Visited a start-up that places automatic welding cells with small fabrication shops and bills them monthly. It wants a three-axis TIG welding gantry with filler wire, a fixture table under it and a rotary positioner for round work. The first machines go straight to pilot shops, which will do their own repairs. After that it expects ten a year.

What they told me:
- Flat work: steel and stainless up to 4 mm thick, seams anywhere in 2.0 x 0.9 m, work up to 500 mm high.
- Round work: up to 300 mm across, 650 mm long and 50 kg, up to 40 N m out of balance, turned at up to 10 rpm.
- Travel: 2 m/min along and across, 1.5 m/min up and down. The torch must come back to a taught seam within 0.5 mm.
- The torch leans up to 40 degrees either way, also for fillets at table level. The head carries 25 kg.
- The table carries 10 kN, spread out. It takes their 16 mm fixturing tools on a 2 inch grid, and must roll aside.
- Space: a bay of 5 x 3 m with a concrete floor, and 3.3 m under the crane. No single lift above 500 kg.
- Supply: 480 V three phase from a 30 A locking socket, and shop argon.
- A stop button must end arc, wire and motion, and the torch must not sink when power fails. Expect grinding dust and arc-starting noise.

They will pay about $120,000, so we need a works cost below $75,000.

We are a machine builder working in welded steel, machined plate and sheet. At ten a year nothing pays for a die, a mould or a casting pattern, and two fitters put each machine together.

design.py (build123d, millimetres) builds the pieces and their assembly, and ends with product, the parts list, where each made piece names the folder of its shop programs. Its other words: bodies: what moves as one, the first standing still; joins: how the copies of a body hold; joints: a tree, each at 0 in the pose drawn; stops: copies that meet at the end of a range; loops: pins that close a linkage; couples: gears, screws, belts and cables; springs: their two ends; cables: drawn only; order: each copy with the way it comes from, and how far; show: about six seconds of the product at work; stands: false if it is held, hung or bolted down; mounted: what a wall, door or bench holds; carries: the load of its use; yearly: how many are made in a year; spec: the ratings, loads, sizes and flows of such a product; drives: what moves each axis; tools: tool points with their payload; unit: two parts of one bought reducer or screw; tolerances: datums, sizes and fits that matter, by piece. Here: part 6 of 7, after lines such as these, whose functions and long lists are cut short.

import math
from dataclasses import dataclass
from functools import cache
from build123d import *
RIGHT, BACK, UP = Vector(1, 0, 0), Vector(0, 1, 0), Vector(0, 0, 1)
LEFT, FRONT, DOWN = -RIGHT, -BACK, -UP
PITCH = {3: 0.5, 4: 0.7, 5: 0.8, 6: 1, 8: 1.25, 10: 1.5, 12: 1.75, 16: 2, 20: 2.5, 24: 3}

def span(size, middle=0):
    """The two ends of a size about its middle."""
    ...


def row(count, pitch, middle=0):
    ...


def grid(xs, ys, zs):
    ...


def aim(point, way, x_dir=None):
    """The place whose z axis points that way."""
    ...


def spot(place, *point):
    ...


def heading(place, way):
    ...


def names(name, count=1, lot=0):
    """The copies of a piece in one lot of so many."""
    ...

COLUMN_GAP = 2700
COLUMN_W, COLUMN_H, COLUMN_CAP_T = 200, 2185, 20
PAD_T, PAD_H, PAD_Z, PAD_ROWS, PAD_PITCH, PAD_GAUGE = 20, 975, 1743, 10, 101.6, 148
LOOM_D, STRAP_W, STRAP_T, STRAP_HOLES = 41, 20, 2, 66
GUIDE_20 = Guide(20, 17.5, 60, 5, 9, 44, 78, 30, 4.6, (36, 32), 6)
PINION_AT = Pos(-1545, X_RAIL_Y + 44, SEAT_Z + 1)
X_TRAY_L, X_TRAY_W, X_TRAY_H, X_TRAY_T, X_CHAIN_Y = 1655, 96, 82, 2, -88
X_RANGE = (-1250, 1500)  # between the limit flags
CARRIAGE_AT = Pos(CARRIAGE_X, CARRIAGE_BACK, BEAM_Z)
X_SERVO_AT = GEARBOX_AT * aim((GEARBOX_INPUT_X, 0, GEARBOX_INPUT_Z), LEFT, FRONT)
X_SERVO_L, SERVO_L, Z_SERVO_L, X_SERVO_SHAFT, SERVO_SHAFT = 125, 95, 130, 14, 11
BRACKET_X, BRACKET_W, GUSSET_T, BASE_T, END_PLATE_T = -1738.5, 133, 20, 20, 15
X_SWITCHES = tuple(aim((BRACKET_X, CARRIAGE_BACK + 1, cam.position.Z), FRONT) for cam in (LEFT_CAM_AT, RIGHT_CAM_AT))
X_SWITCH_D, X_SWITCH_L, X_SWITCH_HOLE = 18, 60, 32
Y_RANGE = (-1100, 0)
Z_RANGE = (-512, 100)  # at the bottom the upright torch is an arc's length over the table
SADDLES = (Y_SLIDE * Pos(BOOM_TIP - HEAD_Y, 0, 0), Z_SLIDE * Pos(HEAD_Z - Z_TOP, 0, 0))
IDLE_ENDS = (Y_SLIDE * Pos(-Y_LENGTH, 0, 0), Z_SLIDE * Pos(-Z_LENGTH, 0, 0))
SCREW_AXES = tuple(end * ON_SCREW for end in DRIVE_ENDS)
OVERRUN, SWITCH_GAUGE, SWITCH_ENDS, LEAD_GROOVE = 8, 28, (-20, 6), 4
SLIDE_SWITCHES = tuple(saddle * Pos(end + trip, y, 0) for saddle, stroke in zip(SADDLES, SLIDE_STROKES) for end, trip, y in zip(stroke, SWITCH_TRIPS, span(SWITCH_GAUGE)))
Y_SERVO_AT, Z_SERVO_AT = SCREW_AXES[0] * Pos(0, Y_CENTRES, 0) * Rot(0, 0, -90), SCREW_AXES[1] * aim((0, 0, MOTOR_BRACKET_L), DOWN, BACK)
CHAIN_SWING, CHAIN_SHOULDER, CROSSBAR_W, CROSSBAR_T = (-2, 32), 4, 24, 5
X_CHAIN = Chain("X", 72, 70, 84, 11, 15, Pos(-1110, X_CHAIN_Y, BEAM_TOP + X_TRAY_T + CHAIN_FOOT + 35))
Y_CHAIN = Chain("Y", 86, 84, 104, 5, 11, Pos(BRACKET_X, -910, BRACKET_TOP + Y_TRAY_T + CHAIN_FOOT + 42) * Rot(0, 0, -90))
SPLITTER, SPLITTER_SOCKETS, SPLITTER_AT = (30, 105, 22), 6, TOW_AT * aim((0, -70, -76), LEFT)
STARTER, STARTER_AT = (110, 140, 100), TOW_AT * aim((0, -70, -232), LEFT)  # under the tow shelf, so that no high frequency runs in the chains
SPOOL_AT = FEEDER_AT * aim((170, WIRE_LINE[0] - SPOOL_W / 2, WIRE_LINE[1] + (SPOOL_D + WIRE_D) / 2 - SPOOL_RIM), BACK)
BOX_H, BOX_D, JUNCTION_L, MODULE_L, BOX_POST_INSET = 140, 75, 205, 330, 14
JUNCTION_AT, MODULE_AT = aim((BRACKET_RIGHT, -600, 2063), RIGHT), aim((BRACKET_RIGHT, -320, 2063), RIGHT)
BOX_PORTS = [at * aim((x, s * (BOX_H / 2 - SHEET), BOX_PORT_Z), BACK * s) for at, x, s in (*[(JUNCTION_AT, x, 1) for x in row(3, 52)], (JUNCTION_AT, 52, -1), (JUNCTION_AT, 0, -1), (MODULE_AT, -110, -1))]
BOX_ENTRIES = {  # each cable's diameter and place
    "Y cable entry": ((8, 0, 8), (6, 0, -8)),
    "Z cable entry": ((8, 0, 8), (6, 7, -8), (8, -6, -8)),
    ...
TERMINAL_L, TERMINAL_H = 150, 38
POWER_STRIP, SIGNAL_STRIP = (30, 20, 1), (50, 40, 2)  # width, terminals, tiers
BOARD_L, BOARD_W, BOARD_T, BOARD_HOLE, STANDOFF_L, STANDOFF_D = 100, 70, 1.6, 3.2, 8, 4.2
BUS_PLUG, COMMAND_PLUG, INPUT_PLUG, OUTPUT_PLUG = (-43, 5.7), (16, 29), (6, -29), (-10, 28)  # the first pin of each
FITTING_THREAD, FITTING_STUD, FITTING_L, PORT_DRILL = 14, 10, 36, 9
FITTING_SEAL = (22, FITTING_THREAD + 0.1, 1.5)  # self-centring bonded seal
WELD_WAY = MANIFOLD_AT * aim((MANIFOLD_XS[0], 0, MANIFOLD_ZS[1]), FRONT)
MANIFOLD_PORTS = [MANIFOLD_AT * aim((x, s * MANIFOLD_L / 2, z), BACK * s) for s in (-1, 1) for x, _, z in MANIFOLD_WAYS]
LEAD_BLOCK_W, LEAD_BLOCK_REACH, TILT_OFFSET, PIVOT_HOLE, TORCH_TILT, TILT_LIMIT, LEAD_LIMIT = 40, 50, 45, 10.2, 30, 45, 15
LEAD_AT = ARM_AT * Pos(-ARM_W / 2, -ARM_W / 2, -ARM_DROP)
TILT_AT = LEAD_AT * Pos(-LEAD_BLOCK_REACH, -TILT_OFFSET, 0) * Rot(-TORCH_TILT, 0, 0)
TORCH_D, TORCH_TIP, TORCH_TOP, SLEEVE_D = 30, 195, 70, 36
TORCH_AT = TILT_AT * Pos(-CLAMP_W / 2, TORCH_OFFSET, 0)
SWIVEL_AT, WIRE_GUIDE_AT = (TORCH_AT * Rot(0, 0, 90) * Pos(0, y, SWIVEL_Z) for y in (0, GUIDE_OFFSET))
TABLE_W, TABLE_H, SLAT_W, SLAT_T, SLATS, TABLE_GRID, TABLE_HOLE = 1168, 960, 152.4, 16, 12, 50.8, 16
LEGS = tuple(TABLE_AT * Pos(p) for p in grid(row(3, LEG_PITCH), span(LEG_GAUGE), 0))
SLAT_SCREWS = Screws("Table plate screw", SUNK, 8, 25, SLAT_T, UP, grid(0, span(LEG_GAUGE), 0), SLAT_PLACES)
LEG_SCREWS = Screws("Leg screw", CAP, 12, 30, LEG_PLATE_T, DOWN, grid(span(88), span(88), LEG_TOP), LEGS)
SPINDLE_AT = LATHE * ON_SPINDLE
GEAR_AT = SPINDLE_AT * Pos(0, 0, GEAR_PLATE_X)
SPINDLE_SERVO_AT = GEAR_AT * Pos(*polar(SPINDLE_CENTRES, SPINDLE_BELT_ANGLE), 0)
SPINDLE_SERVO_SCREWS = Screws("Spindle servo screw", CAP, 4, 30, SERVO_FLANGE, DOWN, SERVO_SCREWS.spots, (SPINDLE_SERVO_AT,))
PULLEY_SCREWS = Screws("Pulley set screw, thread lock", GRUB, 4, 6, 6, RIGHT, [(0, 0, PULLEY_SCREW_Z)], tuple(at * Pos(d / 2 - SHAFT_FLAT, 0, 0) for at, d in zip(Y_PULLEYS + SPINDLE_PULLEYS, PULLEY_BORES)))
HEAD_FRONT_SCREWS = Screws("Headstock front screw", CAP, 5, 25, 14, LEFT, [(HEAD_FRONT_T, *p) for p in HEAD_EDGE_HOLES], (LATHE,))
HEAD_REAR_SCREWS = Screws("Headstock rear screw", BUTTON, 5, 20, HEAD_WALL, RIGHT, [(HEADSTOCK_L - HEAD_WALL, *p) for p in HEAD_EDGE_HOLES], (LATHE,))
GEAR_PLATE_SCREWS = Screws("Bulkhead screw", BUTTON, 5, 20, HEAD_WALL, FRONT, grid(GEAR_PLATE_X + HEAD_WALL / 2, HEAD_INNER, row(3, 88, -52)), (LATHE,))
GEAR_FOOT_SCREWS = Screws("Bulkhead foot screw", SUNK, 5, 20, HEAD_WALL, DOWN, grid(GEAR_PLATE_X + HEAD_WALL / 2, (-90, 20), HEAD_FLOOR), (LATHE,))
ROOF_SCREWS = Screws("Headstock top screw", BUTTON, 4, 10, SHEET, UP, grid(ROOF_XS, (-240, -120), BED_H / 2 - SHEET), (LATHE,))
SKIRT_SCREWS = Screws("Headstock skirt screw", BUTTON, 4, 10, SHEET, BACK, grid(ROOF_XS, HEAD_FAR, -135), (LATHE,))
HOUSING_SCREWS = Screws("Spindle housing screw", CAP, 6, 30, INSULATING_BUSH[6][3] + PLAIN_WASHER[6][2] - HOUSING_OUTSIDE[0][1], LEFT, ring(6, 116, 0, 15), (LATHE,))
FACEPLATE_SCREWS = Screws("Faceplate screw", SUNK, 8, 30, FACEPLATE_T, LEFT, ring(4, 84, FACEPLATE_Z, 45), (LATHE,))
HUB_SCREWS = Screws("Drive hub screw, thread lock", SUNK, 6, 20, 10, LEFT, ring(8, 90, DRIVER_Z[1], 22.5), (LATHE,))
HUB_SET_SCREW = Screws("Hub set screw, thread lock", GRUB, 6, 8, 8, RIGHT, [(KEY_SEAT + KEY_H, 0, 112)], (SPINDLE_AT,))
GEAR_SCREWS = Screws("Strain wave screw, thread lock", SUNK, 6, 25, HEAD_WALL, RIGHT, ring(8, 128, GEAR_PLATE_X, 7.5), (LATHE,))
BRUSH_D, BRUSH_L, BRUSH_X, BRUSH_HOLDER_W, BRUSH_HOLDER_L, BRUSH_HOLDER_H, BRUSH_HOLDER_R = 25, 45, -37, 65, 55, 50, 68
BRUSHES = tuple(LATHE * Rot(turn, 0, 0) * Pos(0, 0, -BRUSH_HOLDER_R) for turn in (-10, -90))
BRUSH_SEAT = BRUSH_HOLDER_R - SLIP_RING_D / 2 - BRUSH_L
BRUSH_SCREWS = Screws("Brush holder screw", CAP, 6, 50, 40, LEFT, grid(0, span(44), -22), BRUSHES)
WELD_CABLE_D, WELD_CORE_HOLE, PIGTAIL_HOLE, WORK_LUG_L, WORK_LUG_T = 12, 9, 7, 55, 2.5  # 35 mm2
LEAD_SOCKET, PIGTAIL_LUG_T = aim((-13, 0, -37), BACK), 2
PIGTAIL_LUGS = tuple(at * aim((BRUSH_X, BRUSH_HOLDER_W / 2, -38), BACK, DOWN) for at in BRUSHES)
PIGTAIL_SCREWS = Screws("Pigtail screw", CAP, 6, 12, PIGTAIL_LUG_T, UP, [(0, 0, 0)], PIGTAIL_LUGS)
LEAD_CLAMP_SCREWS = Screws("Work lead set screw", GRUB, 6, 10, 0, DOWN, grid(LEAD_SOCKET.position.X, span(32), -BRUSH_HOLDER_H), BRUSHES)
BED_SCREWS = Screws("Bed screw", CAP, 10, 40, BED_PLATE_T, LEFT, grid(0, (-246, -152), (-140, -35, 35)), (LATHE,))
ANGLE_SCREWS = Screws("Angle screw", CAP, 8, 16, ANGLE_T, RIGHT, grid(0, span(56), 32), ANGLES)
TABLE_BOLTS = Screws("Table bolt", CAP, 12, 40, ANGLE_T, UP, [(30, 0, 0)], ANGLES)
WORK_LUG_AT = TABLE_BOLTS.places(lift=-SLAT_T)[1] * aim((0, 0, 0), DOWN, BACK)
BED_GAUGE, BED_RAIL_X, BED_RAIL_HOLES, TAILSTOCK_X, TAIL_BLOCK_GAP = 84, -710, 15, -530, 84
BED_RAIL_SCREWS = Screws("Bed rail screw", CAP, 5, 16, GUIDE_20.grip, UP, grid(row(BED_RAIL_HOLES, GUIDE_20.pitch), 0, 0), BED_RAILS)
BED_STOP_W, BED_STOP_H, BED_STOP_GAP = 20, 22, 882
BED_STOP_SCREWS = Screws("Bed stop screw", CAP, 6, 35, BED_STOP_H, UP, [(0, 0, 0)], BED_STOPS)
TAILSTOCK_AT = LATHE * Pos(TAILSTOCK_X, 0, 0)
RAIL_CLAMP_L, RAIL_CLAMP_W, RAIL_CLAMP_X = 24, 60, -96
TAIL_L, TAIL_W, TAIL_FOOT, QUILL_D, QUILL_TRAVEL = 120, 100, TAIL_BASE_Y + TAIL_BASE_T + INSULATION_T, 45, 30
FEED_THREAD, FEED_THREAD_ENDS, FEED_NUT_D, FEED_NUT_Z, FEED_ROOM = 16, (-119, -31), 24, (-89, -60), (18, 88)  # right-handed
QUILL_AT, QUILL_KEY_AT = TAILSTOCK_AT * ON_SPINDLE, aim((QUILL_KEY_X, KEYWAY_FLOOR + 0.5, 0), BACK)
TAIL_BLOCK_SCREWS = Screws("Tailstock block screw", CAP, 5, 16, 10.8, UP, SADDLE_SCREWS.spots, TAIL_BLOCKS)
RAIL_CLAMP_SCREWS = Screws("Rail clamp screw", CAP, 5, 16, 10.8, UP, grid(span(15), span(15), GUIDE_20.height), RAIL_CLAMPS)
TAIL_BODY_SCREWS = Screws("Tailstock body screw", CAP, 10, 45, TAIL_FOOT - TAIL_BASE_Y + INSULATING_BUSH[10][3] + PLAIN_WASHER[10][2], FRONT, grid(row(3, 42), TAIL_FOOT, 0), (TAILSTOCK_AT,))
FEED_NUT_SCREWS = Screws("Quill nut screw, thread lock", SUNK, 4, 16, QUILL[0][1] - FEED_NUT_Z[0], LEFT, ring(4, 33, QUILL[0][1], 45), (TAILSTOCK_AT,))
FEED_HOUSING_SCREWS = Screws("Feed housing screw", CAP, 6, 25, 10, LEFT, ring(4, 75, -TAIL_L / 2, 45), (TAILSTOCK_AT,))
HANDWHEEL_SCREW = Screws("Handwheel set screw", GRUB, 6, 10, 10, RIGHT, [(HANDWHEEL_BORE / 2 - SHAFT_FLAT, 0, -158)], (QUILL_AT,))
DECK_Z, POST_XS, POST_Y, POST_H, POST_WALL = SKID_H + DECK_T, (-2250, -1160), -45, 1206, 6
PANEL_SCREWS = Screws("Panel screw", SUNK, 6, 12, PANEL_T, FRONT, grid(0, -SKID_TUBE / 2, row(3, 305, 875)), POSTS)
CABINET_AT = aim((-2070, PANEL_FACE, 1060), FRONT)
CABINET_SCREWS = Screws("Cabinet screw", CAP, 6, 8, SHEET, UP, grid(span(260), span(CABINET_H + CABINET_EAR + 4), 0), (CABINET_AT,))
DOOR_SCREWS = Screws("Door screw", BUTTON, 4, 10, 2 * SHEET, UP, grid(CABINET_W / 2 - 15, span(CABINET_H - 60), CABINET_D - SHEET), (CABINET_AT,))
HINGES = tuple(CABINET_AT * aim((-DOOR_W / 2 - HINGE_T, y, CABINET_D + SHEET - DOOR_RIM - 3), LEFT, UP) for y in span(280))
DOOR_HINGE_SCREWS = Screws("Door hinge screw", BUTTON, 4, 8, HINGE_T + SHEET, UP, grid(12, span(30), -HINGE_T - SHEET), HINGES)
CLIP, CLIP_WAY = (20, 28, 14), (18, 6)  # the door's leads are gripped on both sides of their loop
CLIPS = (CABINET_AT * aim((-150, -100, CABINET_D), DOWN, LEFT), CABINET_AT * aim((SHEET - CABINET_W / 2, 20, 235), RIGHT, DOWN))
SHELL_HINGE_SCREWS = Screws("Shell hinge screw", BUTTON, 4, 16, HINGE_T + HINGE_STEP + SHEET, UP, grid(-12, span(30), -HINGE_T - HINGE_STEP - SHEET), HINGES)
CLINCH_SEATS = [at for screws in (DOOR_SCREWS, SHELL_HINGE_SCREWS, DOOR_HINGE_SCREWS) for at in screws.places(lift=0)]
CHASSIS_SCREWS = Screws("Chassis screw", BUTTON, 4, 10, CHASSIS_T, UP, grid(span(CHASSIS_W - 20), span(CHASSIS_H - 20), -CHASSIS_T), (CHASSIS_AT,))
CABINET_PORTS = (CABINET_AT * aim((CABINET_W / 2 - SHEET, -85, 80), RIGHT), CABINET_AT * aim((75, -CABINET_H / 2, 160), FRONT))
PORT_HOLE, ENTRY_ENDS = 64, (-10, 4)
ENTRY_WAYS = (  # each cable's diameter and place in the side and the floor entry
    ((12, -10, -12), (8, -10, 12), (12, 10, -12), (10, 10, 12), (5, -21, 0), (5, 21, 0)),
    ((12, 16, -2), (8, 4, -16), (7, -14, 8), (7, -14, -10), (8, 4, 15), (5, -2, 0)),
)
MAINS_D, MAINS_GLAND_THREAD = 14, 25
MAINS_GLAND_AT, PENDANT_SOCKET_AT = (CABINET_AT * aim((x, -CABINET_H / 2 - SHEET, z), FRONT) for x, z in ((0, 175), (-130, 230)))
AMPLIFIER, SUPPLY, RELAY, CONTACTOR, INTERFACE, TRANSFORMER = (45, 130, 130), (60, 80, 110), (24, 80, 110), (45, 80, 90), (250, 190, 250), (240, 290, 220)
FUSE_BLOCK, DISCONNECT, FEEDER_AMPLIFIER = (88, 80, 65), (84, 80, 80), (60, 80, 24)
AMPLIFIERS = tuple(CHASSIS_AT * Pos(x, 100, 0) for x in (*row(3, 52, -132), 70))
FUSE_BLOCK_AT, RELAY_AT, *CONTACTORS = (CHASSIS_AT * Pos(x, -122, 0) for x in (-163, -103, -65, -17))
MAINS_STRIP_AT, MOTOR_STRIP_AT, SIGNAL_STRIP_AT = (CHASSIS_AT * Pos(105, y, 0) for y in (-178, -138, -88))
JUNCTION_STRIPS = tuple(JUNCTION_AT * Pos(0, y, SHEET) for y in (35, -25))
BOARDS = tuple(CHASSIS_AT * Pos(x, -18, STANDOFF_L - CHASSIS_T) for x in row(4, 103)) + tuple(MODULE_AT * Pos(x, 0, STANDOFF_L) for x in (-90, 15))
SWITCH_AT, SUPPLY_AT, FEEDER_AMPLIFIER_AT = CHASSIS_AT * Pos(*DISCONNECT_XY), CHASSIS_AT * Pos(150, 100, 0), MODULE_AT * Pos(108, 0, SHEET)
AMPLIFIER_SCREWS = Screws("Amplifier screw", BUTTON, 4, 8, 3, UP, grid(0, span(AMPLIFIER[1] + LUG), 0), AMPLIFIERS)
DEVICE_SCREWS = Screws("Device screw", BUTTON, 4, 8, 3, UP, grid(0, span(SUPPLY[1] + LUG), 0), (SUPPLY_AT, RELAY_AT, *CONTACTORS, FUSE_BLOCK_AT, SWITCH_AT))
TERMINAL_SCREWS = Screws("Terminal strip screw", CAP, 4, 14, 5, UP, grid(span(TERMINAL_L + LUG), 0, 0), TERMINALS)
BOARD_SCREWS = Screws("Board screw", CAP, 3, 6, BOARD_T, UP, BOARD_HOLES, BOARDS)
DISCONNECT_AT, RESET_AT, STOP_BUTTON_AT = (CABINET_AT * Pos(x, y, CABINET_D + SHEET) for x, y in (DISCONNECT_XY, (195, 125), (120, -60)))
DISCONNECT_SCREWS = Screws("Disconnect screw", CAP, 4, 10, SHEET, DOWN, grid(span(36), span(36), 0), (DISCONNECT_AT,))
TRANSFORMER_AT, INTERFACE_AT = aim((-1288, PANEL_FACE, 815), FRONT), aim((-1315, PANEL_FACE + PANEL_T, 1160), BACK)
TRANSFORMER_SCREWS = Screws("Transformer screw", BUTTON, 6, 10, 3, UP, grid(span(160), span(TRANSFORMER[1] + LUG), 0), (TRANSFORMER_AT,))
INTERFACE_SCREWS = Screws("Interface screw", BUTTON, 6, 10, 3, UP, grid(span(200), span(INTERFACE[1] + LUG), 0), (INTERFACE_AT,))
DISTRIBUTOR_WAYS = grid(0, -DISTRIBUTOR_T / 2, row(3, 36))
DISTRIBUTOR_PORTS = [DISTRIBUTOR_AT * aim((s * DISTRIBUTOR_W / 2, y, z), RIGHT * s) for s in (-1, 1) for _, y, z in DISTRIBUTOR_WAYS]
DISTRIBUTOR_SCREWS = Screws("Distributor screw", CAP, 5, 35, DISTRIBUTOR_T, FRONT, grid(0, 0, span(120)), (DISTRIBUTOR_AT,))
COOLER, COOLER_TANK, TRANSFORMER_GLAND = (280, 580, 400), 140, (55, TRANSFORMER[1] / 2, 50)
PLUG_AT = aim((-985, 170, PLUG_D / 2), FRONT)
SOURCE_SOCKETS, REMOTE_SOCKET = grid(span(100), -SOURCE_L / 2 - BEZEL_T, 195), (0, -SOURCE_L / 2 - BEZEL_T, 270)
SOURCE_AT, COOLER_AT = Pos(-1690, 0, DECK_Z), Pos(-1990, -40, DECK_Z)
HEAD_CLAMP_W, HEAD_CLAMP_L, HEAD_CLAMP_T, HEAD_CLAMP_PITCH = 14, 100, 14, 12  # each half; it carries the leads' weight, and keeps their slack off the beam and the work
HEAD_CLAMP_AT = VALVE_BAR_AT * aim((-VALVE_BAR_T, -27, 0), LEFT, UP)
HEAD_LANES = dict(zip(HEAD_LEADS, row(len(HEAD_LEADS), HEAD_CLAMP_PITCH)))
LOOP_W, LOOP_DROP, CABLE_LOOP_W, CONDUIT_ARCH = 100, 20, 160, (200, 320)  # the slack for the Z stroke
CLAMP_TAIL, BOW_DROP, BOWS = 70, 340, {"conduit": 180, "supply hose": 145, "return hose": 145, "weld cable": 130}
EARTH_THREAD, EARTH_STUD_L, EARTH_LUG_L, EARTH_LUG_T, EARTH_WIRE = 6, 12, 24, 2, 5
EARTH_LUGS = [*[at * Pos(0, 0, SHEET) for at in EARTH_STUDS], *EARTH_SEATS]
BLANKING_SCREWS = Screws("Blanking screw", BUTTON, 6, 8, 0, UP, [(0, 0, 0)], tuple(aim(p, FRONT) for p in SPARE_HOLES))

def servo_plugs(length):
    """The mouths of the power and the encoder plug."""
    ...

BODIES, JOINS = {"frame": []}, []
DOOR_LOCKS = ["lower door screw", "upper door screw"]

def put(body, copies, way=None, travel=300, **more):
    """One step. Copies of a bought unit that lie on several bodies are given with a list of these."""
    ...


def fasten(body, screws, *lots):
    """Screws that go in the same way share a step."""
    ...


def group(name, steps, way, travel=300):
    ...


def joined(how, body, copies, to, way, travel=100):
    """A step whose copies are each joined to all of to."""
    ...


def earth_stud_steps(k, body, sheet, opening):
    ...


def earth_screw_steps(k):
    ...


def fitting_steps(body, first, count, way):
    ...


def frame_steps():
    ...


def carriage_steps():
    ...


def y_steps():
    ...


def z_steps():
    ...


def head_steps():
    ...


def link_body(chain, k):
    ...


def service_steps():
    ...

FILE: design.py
def skid_steps():
    runners, tubes, ways = names("Skid runner", 2), names("Skid cross tube", 3), len(DISTRIBUTOR_WAYS)
    nuts = names("Clinch nut", len(CLINCH_SEATS))
    return group("skid", [
        *put("frame", runners), *joined("weld", "frame", tubes, runners, UP, 120),
        *joined("weld", "frame", "Skid deck-1", runners + tubes, UP), *joined("weld", "frame", names("Skid post", 2), ["Skid deck-1"], UP),
        *put("frame", "Equipment panel-1", FRONT), *fasten("frame", PANEL_SCREWS), *fasten("frame", BLANKING_SCREWS, 2, 3, 4), *earth_screw_steps(0),
        *group("cabinet", [
            *put("frame", "Cabinet shell-1"), *joined("press", "frame", nuts[:2], ["Cabinet shell-1"], BACK, 40), *joined("press", "frame", nuts[2:6], ["Cabinet shell-1"], RIGHT, 40),
            *joined("weld", "frame", "Cabinet floor-1", ["Cabinet shell-1"], DOWN), *joined("weld", "frame", "Cabinet roof-1", ["Cabinet shell-1"], UP),
            *earth_stud_steps(0, "frame", "Cabinet shell-1", FRONT), *joined("glue", "frame", "Cable clamp-2", ["Cabinet shell-1"], RIGHT, 40),
            *joined("press", "frame", "Side entry grommet-1", ["Cabinet shell-1"], RIGHT, 20),
            *joined("press", "frame", "Floor entry grommet-1", ["Cabinet floor-1"], DOWN, 20), *put("frame", ["Mains gland-1", "Pendant socket-1"], DOWN, 20), *put("frame", ["Mains gland nut-1", "Panel nut-3"], UP, 20),
        ], FRONT),
        *fasten("frame", CABINET_SCREWS), *put("frame", names("Chassis post", 4), FRONT, 30),
        *group("chassis", [
            *put("frame", "Cabinet chassis-1"), *joined("press", "frame", names("Board standoff", 16), ["Cabinet chassis-1"], BACK, 20),
            *put("frame", names("Module board", 4), FRONT), *fasten("frame", BOARD_SCREWS, 0, 1, 2, 3),
            *put("frame", [*names("Servo amplifier", 4), "Power supply-1", "Safety relay-1", *names("Contactor", 2), "Fuse block-1", "Disconnect switch-1"], FRONT),
            *put("frame", [*names("Terminal strip", 2), "Signal terminal strip-1"], FRONT),
            *fasten("frame", AMPLIFIER_SCREWS), *fasten("frame", DEVICE_SCREWS), *fasten("frame", TERMINAL_SCREWS, 0, 1, 2),
        ], FRONT, 400),
        *fasten("frame", CHASSIS_SCREWS),
        *group("cabinet front", [
            *put("door", "Cabinet front-1"), *joined("weld", "door", "Drip strip-1", ["Cabinet front-1"], FRONT), *joined("glue", "door", "Cable clamp-1", ["Cabinet front-1"], BACK, 40),
            *joined("press", "door", nuts[6:], ["Cabinet front-1"], RIGHT, 40), *earth_stud_steps(1, "door", "Cabinet front-1", BACK),
            *put("door", ["Disconnect handle-1", "Emergency stop button-1", "Reset switch-1"], FRONT), *fasten("door", DISCONNECT_SCREWS), *put("door", names("Panel nut", 2), BACK, 60),
        ], FRONT),
        *[step for n in (1, 2) for step in put(["frame", "door"], [f"Shell hinge leaf-{n}", f"Door hinge leaf-{n}"], LEFT, 30)], *fasten("frame", SHELL_HINGE_SCREWS), *fasten("door", DOOR_HINGE_SCREWS),
        *put(DOOR_LOCKS, DOOR_SCREWS.copies(), FRONT, 25),
        *put("frame", "Transformer-1", FRONT), *fasten("frame", TRANSFORMER_SCREWS), *put("frame", "Weld interface-1", BACK), *fasten("frame", INTERFACE_SCREWS),
        *put("frame", "Distributor-1", FRONT), *fasten("frame", DISTRIBUTOR_SCREWS), *fitting_steps("frame", len(MANIFOLD_PORTS), ways, LEFT), *fitting_steps("frame", len(MANIFOLD_PORTS) + ways, ways, RIGHT),
        *joined("rests", "frame", "Cooler-1", ["Skid deck-1"], FRONT, 800), *put("frame", ["Power source-1", *names("Source bezel", 2)], FRONT, 800),
    ], FRONT, 1200)


def table_steps():
    bearers = names("Table bearer", 2)
    pads = [step for k, bearer in enumerate(bearers) for step in joined("weld", "frame", names("Leg pad", len(LEGS))[k::2], [bearer], DOWN)]
    legs = [step for n in range(1, len(LEGS) + 1) for step in group(f"leg {n}", [
        *put("frame", f"Table leg-{n}"), *joined("weld", "frame", f"Leg plate-{n}", [f"Table leg-{n}"], UP), *joined("weld", "frame", f"Leg end-{n}", [f"Table leg-{n}"], DOWN),
    ], DOWN)]
    # The castors swivel and roll to move the table, and are braked for welding; no joints are listed
    castors = [step for n in range(1, len(LEGS) + 1) for step in put("frame", [f"Castor fork-{n}", f"Castor wheel-{n}"], DOWN, 60)]
    return [
        *group("table", [*put("frame", names("Table end", 2)), *joined("weld", "frame", bearers, names("Table end", 2), UP, 120), *pads, *legs, *fasten("frame", LEG_SCREWS), *castors], FRONT),
        *put("frame", names("Table plate", SLATS), UP, 100), *fasten("frame", SLAT_SCREWS), *earth_screw_steps(2),
    ]


def tailstock_steps():
    return [
        *put("tailstock", "Tailstock base-1"), *put("tailstock", names("Bed rail block", 4), FRONT), *fasten("tailstock", TAIL_BLOCK_SCREWS),
        *[step for n in (1, 2) for step in put("tailstock", [f"Rail clamp-{n}", f"Rail clamp lever-{n}"], FRONT)], *fasten("tailstock", RAIL_CLAMP_SCREWS),
        *put("tailstock", "Tailstock insulator-1", BACK), *put("tailstock", "Tailstock body-1", BACK),
        *put("tailstock", names("Tailstock screw bush", 3), FRONT, 40), *put("tailstock", names("Tailstock washer", 3), FRONT, 40), *fasten("tailstock", TAIL_BODY_SCREWS),
        *joined("press", "tailstock", "Quill bush-1", ["Tailstock body-1"], LEFT), *joined("press", "tailstock", "Quill bush-2", ["Tailstock body-1"], RIGHT),
        *group("quill", [*put("quill", "Quill-1"), *put("quill", "Quill nut-1", LEFT, 40), *fasten("quill", FEED_NUT_SCREWS), *put("handwheel", "Feed screw-1", LEFT, 80)], RIGHT),
        *put("tailstock", "Quill dog screw, thread lock-1", BACK, 40), *put("tailstock", "Clamp lever-1", UP, 60), *joined("press", "quill", "Live centre-1", ["Quill-1"], RIGHT),
        *group("feed housing", [*put("tailstock", "Feed housing-1"), *joined("press", "tailstock", "Thrust bush-1", ["Feed housing-1"], RIGHT)], LEFT, 150),
        *fasten("tailstock", FEED_HOUSING_SCREWS), *put("handwheel", "Handwheel-1", LEFT, 60), *fasten("handwheel", HANDWHEEL_SCREW),
    ]


def headstock_steps():
    return [
        *put("frame", "Headstock front-1"), *put("frame", "Housing sleeve-1", LEFT, 40), *put("frame", "Spindle housing-1", LEFT, 100),
        *put("frame", names("Housing screw bush", 6), LEFT, 20), *put("frame", names("Housing washer", 6), LEFT, 20), *fasten("frame", HOUSING_SCREWS),
        *put(["spindle", "frame"], ["Spindle bearing inner ring-1", "Spindle bearing outer ring-1"], LEFT, 60),
        *joined("press", "frame", "Lip seal-1", ["Spindle housing-1"], LEFT, 30),
        *group("spindle", [*put("spindle", "Spindle-1"), *joined("press", "spindle", "Slip ring-1", ["Spindle-1"], RIGHT, 200)], LEFT, 150),
        *put(["spindle", "frame"], ["Spindle bearing inner ring-2", "Spindle bearing outer ring-2"], RIGHT, 80),
        *put("spindle", "Spindle locknut-1", RIGHT, 60), *put("spindle", "Key-1", BACK, 20),
        *put("spindle", "Drive hub-1", RIGHT, 60), *fasten("spindle", HUB_SET_SCREW), *put("spindle", "Coupling ring-1", RIGHT, 60),
        *[step for k, at in enumerate(BRUSHES) for step in group(f"brush {k + 1}", [
            *put("frame", f"Brush holder-{k + 1}"), *put("frame", f"Brush spring-{k + 1}", heading(at, UP), 60),
            *put("frame", f"Brush-{k + 1}", heading(at, UP), 60),  # it slides in its holder as it wears; no joint is listed
            *put("frame", f"Pigtail lug-{k + 1}", heading(at, BACK), 20), *fasten("frame", PIGTAIL_SCREWS, k), *fasten("frame", LEAD_CLAMP_SCREWS, k),
        ], heading(at, DOWN), 40)],
        *fasten("frame", BRUSH_SCREWS), *put("spindle", "Faceplate-1", LEFT, 30), *fasten("spindle", FACEPLATE_SCREWS),
        *group("spindle drive", [
            *put(["frame", "spindle", "wave generator"], ["Strain wave housing-1", "Strain wave output-1", "Wave generator-1"]),
            *put("spindle", "Coupling flange-1", LEFT), *fasten("spindle", HUB_SCREWS), *put("frame", "Headstock bulkhead-1", RIGHT), *fasten("frame", GEAR_SCREWS),
            *put(["frame", "spindle rotor"], ["Spindle servo motor-1", "Spindle servo rotor-1"], LEFT, 60), *fasten("frame", SPINDLE_SERVO_SCREWS),
            *put("frame", names("Spindle servo washer", 4), RIGHT, 20), *put("frame", names("Spindle servo nut", 4), RIGHT, 20),
            *put("spindle rotor", "Spindle motor pulley-1", RIGHT, 40), *fasten("spindle rotor", PULLEY_SCREWS, 2),
            *put("wave generator", "Spindle driven pulley-1", RIGHT, 40), *fasten("wave generator", PULLEY_SCREWS, 3),
            *put("frame", "Spindle belt-1", in_place="wound"),  # an endless belt that goes on with its pulleys and is then tensioned
            *put("frame", "Headstock floor-1", DOWN), *fasten("frame", GEAR_FOOT_SCREWS), *put("frame", "Headstock side-1", FRONT), *fasten("frame", GEAR_PLATE_SCREWS),
        ], RIGHT),
        *fasten("frame", HEAD_FRONT_SCREWS), *fasten("frame", BLANKING_SCREWS, 5, 6), *put("frame", ["Encoder plug-1", "Motor plug-1"], FRONT, 30),
        *put("frame", "Headstock rear-1", RIGHT), *fasten("frame", HEAD_REAR_SCREWS),
        *put("frame", "Headstock cover-1", RIGHT, 320), *fasten("frame", ROOF_SCREWS), *fasten("frame", SKIRT_SCREWS),
    ]


def positioner_steps():
    flanges = names("Bed flange", 2)
    return [
        *group("positioner", [
            *put("frame", "Bed web-1"), *joined("weld", "frame", flanges, ["Bed web-1"], FRONT), *joined("weld", "frame", "Bed end plate-1", ["Bed web-1", *flanges], BACK, 200),
            *joined("weld", "frame", "Bed tail foot-1", ["Bed web-1", *flanges], LEFT), *joined("weld", "frame", "Bed head foot-1", flanges, RIGHT),
            *put("frame", names("Bed rail", 2), BACK), *fasten("frame", BED_RAIL_SCREWS),
            {"group": "tailstock", "steps": tailstock_steps()}, {"put": ["@tailstock"], "path": [RIGHT * 390, BACK * 300]},
            *put("frame", names("Bed stop", 2), BACK), *fasten("frame", BED_STOP_SCREWS),
            *joined("press", "frame", names("Bed dowel", 2), ["Bed end plate-1"], RIGHT, 30), *group("headstock", headstock_steps(), RIGHT),
            *put("frame", BED_SCREWS.copies()[:3], path=[LEFT * 55, FRONT * 200]), *put("frame", BED_SCREWS.copies()[3:], path=[LEFT * 55, UP * 300]),
        ], UP, 200),
        *put("frame", names("Bed angle", 2), FRONT, 120), *fasten("frame", ANGLE_SCREWS), *fasten("frame", TABLE_BOLTS),
        *put("frame", "Work lug-1", DOWN, 40), *put("frame", names("Table washer", 2), DOWN, 40), *put("frame", names("Table nut", 2), DOWN, 40),
    ]


# Cables and hoses are laid before their straps, lugs, lids and covers are screwed down; they have no steps
ORDER = [*frame_steps(), *carriage_steps(), *y_steps(), *z_steps(), *head_steps(), *service_steps(), *skid_steps(), *table_steps(), *positioner_steps(), *put("frame", "Mains plug-1", UP)]
JOINS += [[bezel, "Skid deck-1", "rests"] for bezel in names("Source bezel", 2)]


# ================================================================ Joints
def joint(name, kind, on, moves, at, way=UP, **more):
    return {"name": name, "type": kind, "on": on, "moves": moves, "at": at.position, "axis": heading(at, way), **more}


def pin_name(chain, k):
    return f"{chain.name.lower()} chain pin {k + 1}"


def chain_joints(chain, fixed):
    return [
        joint(pin_name(chain, k), "hinge", link_body(chain, k - 1) if k else fixed, link_body(chain, k), at, FRONT, range=[end - turn for end in CHAIN_SWING], limp=True)
        for k, (at, turn) in enumerate(zip(chain.places()[:-1], chain.turns()))
    ]


def chain_loop(chain, towing):
    return {"between": [link_body(chain, chain.count - 1), towing], "at": chain.places()[-1].position, "axis": heading(chain.start, FRONT)}


TAIL_ENDS = (RAIL_CLAMP_X - RAIL_CLAMP_L / 2, (TAIL_BLOCK_GAP + GUIDE_20.block_l) / 2)
TAIL_RANGE = [stop - end for stop, end in zip(span(BED_STOP_GAP, BED_RAIL_X - TAILSTOCK_X), TAIL_ENDS)]
QUILL_FEED = -PITCH[FEED_THREAD] / 360
HANDWHEEL_RANGE = span(-2 * QUILL_TRAVEL / QUILL_FEED)
UNSCREWED, DOOR_SWING = 15 * 360, 23

JOINTS = [
    # Skid, positioner and work stand free within reach of the torch; the controller's zone limits keep it off them
    joint("x", "slide", "frame", "carriage", CARRIAGE_AT, RIGHT, range=X_RANGE),
    joint("y", "slide", "carriage", "y saddle", SADDLES[0], LEFT, range=Y_RANGE),
    joint("z", "slide", "y saddle", "z saddle", SADDLES[1], RIGHT, range=Z_RANGE),
    # Lead and tilt are set with the pivot screw slack, and held by it through its spring washer
    joint("lead", "hinge", "z saddle", "knuckle", LEAD_AT, BACK, range=span(2 * LEAD_LIMIT), holds_by=["Lead knuckle-1", "Torch arm-1"]),
    joint("tilt", "hinge", "knuckle", "torch", TILT_AT, RIGHT, range=span(2 * TILT_LIMIT, TORCH_TILT), holds_by=["Torch clamp-1", "Lead knuckle-1"]),
    joint("swivel", "hinge", "torch", "wire guide", SWIVEL_AT, holds_by=["Wire guide collar-1", "Torch-1"]),
    joint("spool", "hinge", "y saddle", "spool", SPOOL_AT, holds_by=["Spool friction washer-2", "Wire spool-1"]),
    joint("spindle", "hinge", "frame", "spindle", SPINDLE_AT),
    joint("tailstock", "slide", "frame", "tailstock", TAILSTOCK_AT, RIGHT, range=TAIL_RANGE, holds_by=["Rail clamp-2", "Bed rail-2"]),
    joint("quill", "slide", "tailstock", "quill", QUILL_AT, range=span(2 * QUILL_TRAVEL), holds_by=["Clamp lever-1", "Quill-1"]),
    joint("handwheel", "hinge", "tailstock", "handwheel", QUILL_AT, range=HANDWHEEL_RANGE),
    # The door is shut by two screws; where the table stands it meets the table's edge, and it opens wide once that is rolled aside
    *[joint(name, "screw", "frame", name, at, pitch=PITCH[DOOR_SCREWS.size], range=(0, UNSCREWED), comes_out=True) for name, at in zip(DOOR_LOCKS, DOOR_SCREWS.places())],
    joint("door", "hinge", "frame", "door", HINGES[0], FRONT, range=(0, DOOR_SWING), after=dict.fromkeys(DOOR_LOCKS, UNSCREWED)),
    joint("pinion", "hinge", "carriage", "pinion", PINION_AT),
    joint("x rotor", "hinge", "carriage", "x rotor", X_SERVO_AT),
    joint("y screw", "hinge", "carriage", "y screw", SCREW_AXES[0]),
    joint("y rotor", "hinge", "carriage", "y rotor", Y_SERVO_AT),
    joint("z screw", "hinge", "y saddle", "z screw", SCREW_AXES[1]),
    joint("wave generator", "hinge", "frame", "wave generator", GEAR_AT),
    joint("spindle rotor", "hinge", "frame", "spindle rotor", SPINDLE_SERVO_AT),
    *chain_joints(X_CHAIN, "frame"),
    *chain_joints(Y_CHAIN, "carriage"),
]


# ================================================================ Cables and hoses
def cable(d, finish, *way, sweep=0):
    """Corners, which are rounded; a name gives the body of those that follow; a list holds finished points."""
    points, through = [], []
    for item in way:
        if isinstance(item, str):
            body = item
        else:
            points += item if isinstance(item, list) else [[body, Vector(item)]]
    legs = [b[1] - a[1] for a, b in zip(points, points[1:])]
    shares = [0, *[math.tan(math.radians(a.get_angle(b) / 2)) * (len(p) == 2) for p, a, b in zip(points[1:], legs, legs[1:])], 0]
    for k, (body, at, *given) in enumerate(points):
        if shares[k] < 0.001:
            through.append([body, at, *(given or [legs[min(k, len(legs) - 1)].normalized()])])
            continue
        radius = min(sweep or 5 * d, *[(legs[n].length - 2) / (shares[n] + shares[n + 1]) for n in (k - 1, k)])
        through += [[body, at + leg.normalized() * side * radius * shares[k], leg.normalized()] for side, leg in ((-1, legs[k - 1]), (1, legs[k]))]
    return {"d": d, "finish": finish, "through": through}


def shifted(by, *corners):
    return [Vector(by) + Vector(corner) for corner in corners]


def in_chain(chain, lane):
    return [[link_body(chain, k), spot(at, chain.pitch / 2, *lane), heading(at, RIGHT)] for k, at in enumerate(chain.places()[:-1])]


def to_carriage(y, z):
    """One lane of the loom: along the deck, up the back of the left column, along the tray and through the X chain."""
    deck = shifted((y + 0.6 * z, y, z), (-1560, 340, 128), (-COLUMN_GAP, 340, 128))
    column = shifted((0.62 * y, 0.5 * z, z), *grid(-COLUMN_GAP, PAD_T + COLUMN_W + LOOM_D / 2, (420, 1880)))
    tray = shifted((y + 0.6 * z, y, z), (-2420, 250, 2020), (-2420, X_CHAIN_Y, 2020), (-2190, X_CHAIN_Y, 1902), (-1370, X_CHAIN_Y, 1902))
    return [*deck, *column, *tray, spot(X_CHAIN.start, -130, y, z), in_chain(X_CHAIN, (y, z)), "carriage", spot(X_CHAIN.places()[-1], 85, y, z)]


def to_saddle(x, z):
    """One lane of the Y chain, up to the corner behind its towed end."""
    return [spot(Y_CHAIN.start, -130, x, z), in_chain(Y_CHAIN, (x, z)), "y saddle", spot(Y_CHAIN.places()[-1], 114 + x / 2, x, z)]


def head_lane(lead, out, up):
    """A corner in the plane of one lead, measured from its way in the head's clamp."""
    return spot(HEAD_CLAMP_AT, up, HEAD_LANES[lead], HEAD_CLAMP_T + out)


def through_clamp(lead):
    return ["z saddle", gripped(aim(head_lane(lead, 0, 0), DOWN), *span(HEAD_CLAMP_W), body="z saddle"), head_lane(lead, 0, -CLAMP_TAIL)]


def over_clamp(lead, width):
    """Up, over and down through the head's clamp."""
    return ["z saddle", *[head_lane(lead, out, width / 2 + HEAD_CLAMP_W) for out in (width, 0)], *through_clamp(lead)]


def bow(lead):
    """The corner between clamp and torch that gives slack for lead and tilt."""
    return head_lane(lead, BOWS[lead], -BOW_DROP)


def z_loop(lead, top):
    """The hanging loop that gives the Z slide slack for its whole stroke."""
    return [head_lane(lead, 2 * LOOP_W, top), "z saddle", head_lane(lead, 2 * LOOP_W, -LOOP_DROP), head_lane(lead, LOOP_W, -LOOP_DROP), *over_clamp(lead, LOOP_W)]


def to_head(lead, x, z, top=160):
    """On from the Y chain, behind the hood and round to the Z saddle."""
    return [*to_saddle(x, z), *shifted((-z / 2, x / 2, z / 2), (-2140, -280, 2521)), *z_loop(lead, top)]


def to_torch(x, z):
    return ["torch", *off(TORCH_AT * Pos(-z / 2, x / 4, 0), TORCH_TOP + 60, TORCH_TOP)]


def off(place, *distances):
    return [spot(place, 0, 0, distance) for distance in distances]


def from_fitting(place, straight=45):
    return off(place, FITTING_SEAL[2] + FITTING_L, FITTING_L + straight)


def to_fitting(place, straight=45):
    return from_fitting(place, straight)[::-1]


def to_servo(at, length, plug, straight=50):
    return [spot(at * Pos(servo_plugs(length)[plug]), 0, y, 0) for y in (straight, 0)]


def gripped(place, *ends, body="frame"):
    """Straight through a gland or an entry."""
    return [[body, at, heading(place, UP) * math.copysign(1, ends[1] - ends[0])] for at in off(place, *ends)]


def junction_lane(port, k, strip):
    """A cable's place in its entry, and its corners from the power or the signal strip up to there."""
    _, x, y = list(BOX_ENTRIES.values())[port][k]
    lane = BOX_PORTS[port] * Pos(x, y, 0)
    along, across, height = (JUNCTION_STRIPS[strip].inverse() * lane).position
    flank = math.copysign((POWER_STRIP[0], SIGNAL_STRIP[0] - 8)[strip] / 2, across)
    corners = [(flank, height)] if height < TERMINAL_H else [(flank * 0.8, TERMINAL_H), (flank + math.copysign(14, across), height)]
    return lane, [spot(JUNCTION_STRIPS[strip], along, *corner) for corner in corners]


def from_junction(port, k, strip, straight):
    lane, inside = junction_lane(port, k, strip)
    return [*inside, gripped(lane, *ENTRY_ENDS, body="carriage"), *off(lane, straight)]


def to_junction(port, k, strip, straight):
    lane, inside = junction_lane(port, k, strip)
    return [*off(lane, straight), gripped(lane, *ENTRY_ENDS[::-1], body="carriage"), *inside[::-1]]


def terminal(strip, x, y=0):
    return spot(strip, x, y, TERMINAL_H)


def on_rib(at, size, x, rib, ribs=2):
    """A point on one of a cased unit's rows of terminals."""
    return spot(at, x, row(ribs, size[1] / (ribs + 1))[rib], size[2] + 8)


def on_amplifier(k, x, rib):
    return on_rib(AMPLIFIERS[k], AMPLIFIER, x, rib, 3)


def on_plug(board, plug, pin):
    shift = (pin - 1) * 3.81
    return spot(BOARDS[board] * Pos(*plug), *((0, -shift) if plug == BUS_PLUG else (shift, 0)), BOARD_T + 6)


def from_splitter(socket, straight):
    mouth = on_rib(SPLITTER_AT, SPLITTER, 0, socket, SPLITTER_SOCKETS)
    return [mouth, mouth + LEFT * straight]


def side_cable(k, finish, start, *way, sweep=0):
    """From the cabinet's terminals out at its side and back through the panel's slot."""
    d, x, y = ENTRY_WAYS[0][k]
    lane = CABINET_PORTS[0] * Pos(x, y, 0)
    inside, outside = off(lane, -45, 88 + 2 * y)
    return cable(d, finish, "frame", start, start + FRONT * 90, inside, gripped(lane, *ENTRY_ENDS), outside, outside + BACK * 190, *way, sweep=sweep)


def floor_cable(k, finish, start, drop, *way, sweep=0):
    d, x, y = ENTRY_WAYS[1][k]
    lane = CABINET_PORTS[1] * Pos(x, y, 0)
    inside, outside = off(lane, -75, drop)
    return cable(d, finish, "frame", start, inside, gripped(lane, *ENTRY_ENDS), outside, *way, sweep=sweep)


def to_work_lug(y):
    return [spot(WORK_LUG_AT, WORK_LUG_L + x, y, 7.5) for x in (80, 0)]


def to_lug(at, straight=40):
    return [spot(at, EARTH_LUG_L + x, 0, 3.5) for x in (straight, 0)]


def jumper(d, finish, start, end, out):
    """A wire in the cabinet from the front of one unit to the front of another."""
    return cable(d, finish, "frame", start, (start.X, -out, start.Z), (end.X, -out, end.Z), end)


def module_jumper(start, end):
    out = spot(MODULE_AT, 0, 0, BOX_D - 15).X
    return cable(4, PALE_CORD, "carriage", start, (out, start.Y, start.Z), (out, end.Y, end.Z), end)


def past_hinge(lane, end):
    """From the door's clamp in a slack loop beside the hinges to the shell's, and on to a terminal on the chassis."""
    first, second = ([spot(at, x, lane * CLIP_WAY[1], CLIP[2] / 2) for x in (-35, 0, 35)] for at in CLIPS)
    return [*first, "frame", *second, (end.X, -270, end.Z), end]


def sensor_lead(k, body, *way):
    """From a slide's limit sensor along its groove and out under the idle end."""
    tail, bed = SLIDE_SWITCHES[k] * Pos(SWITCH_ENDS[0], 0, 0), -LEAD_GROOVE / 2
    return cable(3, RUBBER, body, spot(tail, 0, 0, 2), spot(tail, -8, 0, 2), spot(tail, -28, 0, bed), spot(IDLE_ENDS[k // 2], -24, span(SWITCH_GAUGE)[k % 2], bed), *way)


RUBBER, YELLOW_CORD, PALE_CORD, BLUE_HOSE, RED_HOSE = "black rubber", "#e6d437 plastic", "#c9c6c2 plastic", "#28354d rubber", "#4d2b2b rubber"
EARTH_GREEN = "#6fa03c plastic"
POWER, SIGNAL = 0, 1

# Supply rails
#   480 V 3 ph 25 A    mains plug, disconnect with 25 A fuses: power source (12 A) behind both contactors; transformer (6.3 A) behind two 10 A fuses
#   230 V 13 A         transformer, one side earthed: the four amplifiers (10 A fuse) behind both contactors, cooler (3 A fuse), 24 V supply (3 A fuse)
#   24 V 10 A          power supply: boards, sensors, weld interface, safety relay, Z and spindle brakes, gas valve
#   24 V safe, 4 A     a contact of the safety relay: feeder amplifier and arc starter, by signal multicore, module link and head cable
#   weld, 200 A DC     power source, weld interface, both chains, arc starter, torch; back by faceplate, slip ring and brushes, or by the table, and the work lead
#   earth              mains cord to the mains strip; a wire each to cabinet, door, panel, column and table; cores of the motor cables to junction box and motors
# Terminals
#   cabinet            mains strip 18 of 20 ways, motor strip 20 of 20, signal strip 70 of 80
#   junction box       motor strip 15 of 20 ways, signal strip 60 of 80
# Gas and coolant
#   argon              the shop's hose on the distributor's free coupling, manifold, flow meter, gas valve, torch
#   coolant            cooler, distributor, manifold and torch: out by the blue hoses, back by the red
# Drivers and inputs
#   CAN bus            pendant socket, signal strip, boards 1 to 4, signal strip, signal multicore, module link, boards 5 and 6
#   X, Y, Z motors     amplifiers 1 to 3 (8 A peak, 1.5 mm2): motor multicore to the junction box, then a cable each
#   Z brake            brake output of amplifier 3: two cores of the Z motor's cables
#   spindle motor      amplifier 4, with its brake: its own cable, by a plug on the headstock
#   encoders           their amplifiers, which pass the count to boards 1 to 4: signal multicore, or the spindle's own cable
#   limit sensors      inputs of boards 1 to 3: signal multicore; those of Z by the head splitter and head cable
#   feeder, encoder    feeder amplifier, which feeds, brakes and retracts as board 6 commands: module link, head cable, head splitter
#   starter, gas valve outputs of board 5: module link, head cable, head splitter
#   source             commanded by board 5 through the weld interface and the remote cable; the cooler's flow switch lies in the weld enable
#   arc voltage, on    weld interface to two analogue inputs of board 5: Z holds the arc's length, and travel and wire wait for the arc
#   emergency stop     the door's and the pendant's button in series on both channels of the safety relay; its four contacts drop the two contactors
#                      (source and axes; both brakes close), the safe 24 V (wire, starter) and the weld enable; the key resets it through both mirror contacts
#   operator's unit    in a case of its own, with the second stop button: it plugs into the pendant socket (CAN bus, 24 V, both stop channels)
CABLES = [
    # Supply
    cable(MAINS_D, YELLOW_CORD, "frame", *off(PLUG_AT, 0, -150), (-1060, 330, 200), (-1240, 120, 125), (-1260, -330, 115), (-1520, -390, 115), (-1540, -130, 190), (-1300, -120, 230), (-1290, -380, 135),
          (-1700, -420, 115), (-2070, -400, 300), *off(MAINS_GLAND_AT, 240), gripped(MAINS_GLAND_AT, 31, -9), *off(MAINS_GLAND_AT, -268), spot(SWITCH_AT, 10, -28, DISCONNECT[2]), sweep=130),
    side_cable(0, YELLOW_CORD, terminal(MAINS_STRIP_AT, -4), (-1740, 60, 620), (-1400, 130, 130), (-1130, 150, 290), (-1070, -150, 110), (-1130, -350, 125), (-1150, -320, 500),
               (-1140, -250, 1070), *off(TRANSFORMER_AT * aim(TRANSFORMER_GLAND, BACK), 110, 30), sweep=110),
    floor_cable(0, YELLOW_CORD, terminal(MAINS_STRIP_AT, -56, -8), 270, (-1980, 305, 580), (-1740, 305, 300), SOURCE_AT.position + Vector(-50, 247, 195), sweep=90),
    floor_cable(1, RUBBER, terminal(MAINS_STRIP_AT, -26, -8), 260, spot(COOLER_AT, -55, -60, 340), spot(COOLER_AT, -55, -60, COOLER_TANK + 127)),
    side_cable(1, PALE_CORD, terminal(SIGNAL_STRIP_AT, 25, -12), (-1400, 30, 965), spot(INTERFACE_AT, -85, INTERFACE[1] / 2, 100)),
    floor_cable(4, PALE_CORD, terminal(SIGNAL_STRIP_AT, -50, -12), 200, *shifted(spot(SOURCE_AT, *REMOTE_SOCKET), (0, -110, 190), (0, -110, 0), (0, -12, 0))),
    # Earth
    jumper(EARTH_WIRE, EARTH_GREEN, spot(SWITCH_AT, 28, -28, DISCONNECT[2]), terminal(MAINS_STRIP_AT, 34, -8), 215),
    cable(EARTH_WIRE, EARTH_GREEN, "frame", *off(MAINS_STRIP_AT * Pos(71, -8, 0), TERMINAL_H, 85), *to_lug(EARTH_LUGS[0])),
    cable(EARTH_WIRE, EARTH_GREEN, "door", *to_lug(EARTH_LUGS[1])[::-1], *past_hinge(-1, terminal(MAINS_STRIP_AT, 41, 8))),
    cable(EARTH_WIRE, EARTH_GREEN, "carriage", spot(JUNCTION_STRIPS[POWER], -71, 0, TERMINAL_H), spot(JUNCTION_STRIPS[POWER], -71, 0, 64), *to_lug(EARTH_LUGS[2], 22)),
    side_cable(4, EARTH_GREEN, terminal(MAINS_STRIP_AT, 64, 8), spot(EARTH_LUGS[3], 100, 0, 100), *to_lug(EARTH_LUGS[3], 70)),
    side_cable(5, EARTH_GREEN, terminal(MAINS_STRIP_AT, 56, 8), (-1820, 120, 700), (-1820, 285, 109), spot(EARTH_LUGS[4], 221, 0, 65), *to_lug(EARTH_LUGS[4], 80)),
    # The table's wire lies in a loop on the floor behind it, so that it stays on when the table is rolled aside
    floor_cable(5, EARTH_GREEN, terminal(MAINS_STRIP_AT, 49, -8), 160, (-2088, -545, 690), (-2088, -545, 8), (-1150, -545, 8), (-1150, -600, 8), (-2170, -600, 8), *to_lug(EARTH_LUGS[5], 180)),
    # Power in the cabinet
    jumper(6, RUBBER, spot(SWITCH_AT, -28, 28, DISCONNECT[2]), on_rib(FUSE_BLOCK_AT, FUSE_BLOCK, -14, 1), 265),
    jumper(8, RUBBER, spot(SWITCH_AT, -28, 10, DISCONNECT[2]), on_rib(CONTACTORS[0], CONTACTOR, 6, 1), 250),
    jumper(8, RUBBER, on_rib(FUSE_BLOCK_AT, FUSE_BLOCK, -14, 0), terminal(MAINS_STRIP_AT, -19, 8), 250),
    jumper(5, RUBBER, on_rib(FUSE_BLOCK_AT, FUSE_BLOCK, 14, 0), on_rib(CONTACTORS[0], CONTACTOR, -6, 1), 240),
    jumper(5, RUBBER, on_rib(FUSE_BLOCK_AT, FUSE_BLOCK, 14, 1), on_rib(SUPPLY_AT, SUPPLY, 0, 1), 280),
    jumper(8, RUBBER, on_rib(CONTACTORS[0], CONTACTOR, -6, 0), on_rib(CONTACTORS[1], CONTACTOR, 6, 1), 228),
    jumper(8, RUBBER, on_rib(CONTACTORS[1], CONTACTOR, 6, 0), terminal(MAINS_STRIP_AT, -56, 8), 228),
    jumper(5, RUBBER, on_rib(CONTACTORS[1], CONTACTOR, -6, 0), on_amplifier(0, -6, 2), 290),
    *[jumper(5, RUBBER, on_amplifier(k, 6, 2), on_amplifier(k + 1, -6, 2), 255) for k in range(3)],
    *[jumper(7, YELLOW_CORD, on_amplifier(k, 0, 1), terminal(MOTOR_STRIP_AT, x, 8), 305) for k, x in enumerate(row(4, 30, 4))],
    jumper(4, RUBBER, on_rib(SUPPLY_AT, SUPPLY, 8, 0), terminal(SIGNAL_STRIP_AT, 70, 12), 235),
    # Emergency stop: supply, both buttons, key, coil and mirror contact of each contactor, safe 24 V, weld enable
    jumper(4, RUBBER, on_rib(SUPPLY_AT, SUPPLY, -8, 0), on_rib(RELAY_AT, RELAY, -3, 1), 245),
    cable(5, RUBBER, "door", *off(STOP_BUTTON_AT, -48, -80), *past_hinge(0, spot(RELAY_AT, -4, 32, RELAY[2]))),
    cable(5, RUBBER, "frame", *off(PENDANT_SOCKET_AT * Pos(-5, 0, 0), -14, -120), spot(RELAY_AT, 4, 32, RELAY[2])),
    cable(4, RUBBER, "door", *off(RESET_AT, -48, -75), spot(CABINET_AT, 60, 0, 270), *past_hinge(1, spot(RELAY_AT, -4, -32, RELAY[2]))),
    *[jumper(4, RUBBER, on_rib(RELAY_AT, RELAY, x, 0), spot(at, 0, -32, CONTACTOR[2]), 232) for at, x in zip(CONTACTORS, span(6))],
    jumper(4, RUBBER, on_rib(RELAY_AT, RELAY, 3, 1), terminal(SIGNAL_STRIP_AT, -70, 12), 240),
    jumper(4, RUBBER, spot(RELAY_AT, 4, -32, RELAY[2]), terminal(SIGNAL_STRIP_AT, -58, -12), 260),
    # Bus, commands, encoders and limits in the cabinet
    cable(5, PALE_CORD, "frame", *off(PENDANT_SOCKET_AT * Pos(5, 0, 0), -14, -55), *off(SIGNAL_STRIP_AT * Pos(-66, -12, 0), 200, TERMINAL_H)),
    jumper(4, PALE_CORD, terminal(SIGNAL_STRIP_AT, -62, 12), on_plug(0, BUS_PLUG, 2), 215),
    *[jumper(4, PALE_CORD, on_plug(k, BUS_PLUG, 3), on_plug(k + 1, BUS_PLUG, 2), 140) for k in range(3)],
    jumper(4, PALE_CORD, on_plug(3, BUS_PLUG, 3), terminal(SIGNAL_STRIP_AT, 6, 12), 155),
    *[jumper(5, PALE_CORD, on_plug(k, COMMAND_PLUG, 3), on_amplifier(k, 0, 0), 258) for k in range(4)],
    *[jumper(4, PALE_CORD, on_amplifier(k, -7, 0), on_plug(k, INPUT_PLUG, 2), 252) for k in range(4)],
    *[jumper(5, PALE_CORD, terminal(SIGNAL_STRIP_AT, x, 12), on_amplifier(k, 7, 0), 272) for k, x in enumerate(row(4, 15, -28))],
    *[jumper(4, PALE_CORD, terminal(SIGNAL_STRIP_AT, x, 12), on_plug(k, INPUT_PLUG, 4), 160) for k, x in enumerate(row(3, 7.5, 47))],
    # Weld current and coolant on the skid
    cable(WELD_CABLE_D, RUBBER, "frame", *shifted(spot(SOURCE_AT, *SOURCE_SOCKETS[1]), (0, -12, 0), (0, -110, 0)), (-1420, -280, 150), (-1330, 70, 260), spot(INTERFACE_AT, -15, INTERFACE[1] / 2, 140), sweep=110),
    cable(4, RUBBER, "frame", *shifted(spot(SOURCE_AT, *SOURCE_SOCKETS[0]), (0, -12, -11), (0, -130, -11)), (-1420, -300, 130), (-1350, 90, 250), spot(INTERFACE_AT, -45, INTERFACE[1] / 2, 160), sweep=110),
    cable(WELD_CABLE_D, RUBBER, "frame", *shifted(spot(SOURCE_AT, *SOURCE_SOCKETS[0]), (0, -12, 0), (0, -200, 0)), (-1553, -1100, 640), *to_work_lug(7), sweep=70),
    cable(WELD_CABLE_D, RUBBER, "frame", *to_work_lug(-7)[::-1], (-1712, -1020, 820), *off(BRUSHES[0] * LEAD_SOCKET, 125, BRUSH_HOLDER_W / 2)),
    cable(WELD_CABLE_D, RUBBER, "frame", *off(BRUSHES[0] * LEAD_SOCKET, -BRUSH_HOLDER_W / 2, -88), *off(BRUSHES[1] * LEAD_SOCKET, BRUSH_HOLDER_W / 2)),
    *[cable(5, "copper", "frame", *off(at * Pos(BRUSH_X, 0, 0), BRUSH_SEAT, -83), *to_lug(lug, 21)) for at, lug in zip(BRUSHES, PIGTAIL_LUGS)],
    *[cable(8, hose, "frame", spot(COOLER_AT, COOLER[0] / 2 - 6, 215, z), (-1400, 175, DECK_Z + z), *to_fitting(DISTRIBUTOR_PORTS[k], 130), sweep=60) for k, (hose, z) in enumerate(((BLUE_HOSE, 368), (RED_HOSE, 388)))],
    # Through the X chain; the weld cable runs on through the manifold and the Y chain
    cable(WELD_CABLE_D, RUBBER, "frame", spot(INTERFACE_AT, 90, INTERFACE[1] / 2, 120), (-1200, 60, 500), (-1250, 330, 140), *to_carriage(20, 12), *off(WELD_WAY, -246, 151),
          *to_saddle(-10, -15), (-2100, -285, 2513), *off(STARTER_AT * Pos(0, -40, 0), STARTER[2] + 80, STARTER[2])),
    *[cable(d, hose, "frame", *from_fitting(DISTRIBUTOR_PORTS[3 + k], 42), (-1075, 80, 330 + 20 * k), (-1200, 340 + lane[0], 128 + lane[1]), *to_carriage(*lane), *to_fitting(MANIFOLD_PORTS[port], 126 + lane[0]))
      for k, (d, hose, lane, port) in enumerate(((8, BLUE_HOSE, (20, -12), 6), (8, RED_HOSE, (0, -12), 9), (6, RUBBER, (0, 12), 8)))],
    *[side_cable(2 + k, cord, terminal(strip, -4, -8), (-1500 + z, 60, 700), (-1420 + z, 320, 128 + z), *to_carriage(-20, z), (-1565, -108, 2188 - z), (-1565, -470, 2205 - z), *to_junction(2, k, k, 80 - z))
      for k, cord, strip, z in ((POWER, YELLOW_CORD, MOTOR_STRIP_AT, 12), (SIGNAL, RUBBER, SIGNAL_STRIP_AT, -12))],
    # On the carriage
    *[cable(d, cord, "carriage", *from_junction(3, k, k, 60), (x, -430, 1960), (x, -350, 2120), *to_servo(X_SERVO_AT, X_SERVO_L, k)) for d, cord, x, k in ((8, RUBBER, -1368, POWER), (6, PALE_CORD, -1336, SIGNAL))],
    *[cable(d, cord, "carriage", *from_junction(0, k, k, 85), (-1720, -680 + y, 2215), (-1801, -770, z), (-1801, -1660, z), (-1801, tip, 2235), (-1900, tip, 2235), *to_servo(Y_SERVO_AT, SERVO_L, k, 80))
      for d, cord, y, z, tip, k in ((8, RUBBER, -5, 2159, -1818, POWER), (6, RUBBER, 5, 2167, -1786, SIGNAL))],
    *[cable(4, RUBBER, "carriage", *off(switch, X_SWITCH_L, 110), (BRACKET_X, -556 + 5 * k, 1870), *to_junction(4, 1 + k, SIGNAL, 124)) for k, switch in enumerate(X_SWITCHES)],
    *[sensor_lead(k, "carriage", (-1604 + 4 * k, -126, 1985), (-1604 + 4 * k, -370, 1975), *to_junction(3, 2 + k, SIGNAL, 36)) for k in (0, 1)],
    # The module link, whose cores fan out from the entry to the first board and the feeder amplifier
    cable(10, PALE_CORD, "carriage", *from_junction(4, 0, SIGNAL, 85), *off(BOX_PORTS[-1], 85), gripped(BOX_PORTS[-1], *ENTRY_ENDS[::-1], body="carriage"), *off(BOX_PORTS[-1], -45), on_plug(4, BUS_PLUG, 2)),
    module_jumper(on_plug(4, BUS_PLUG, 3), on_plug(5, BUS_PLUG, 2)),
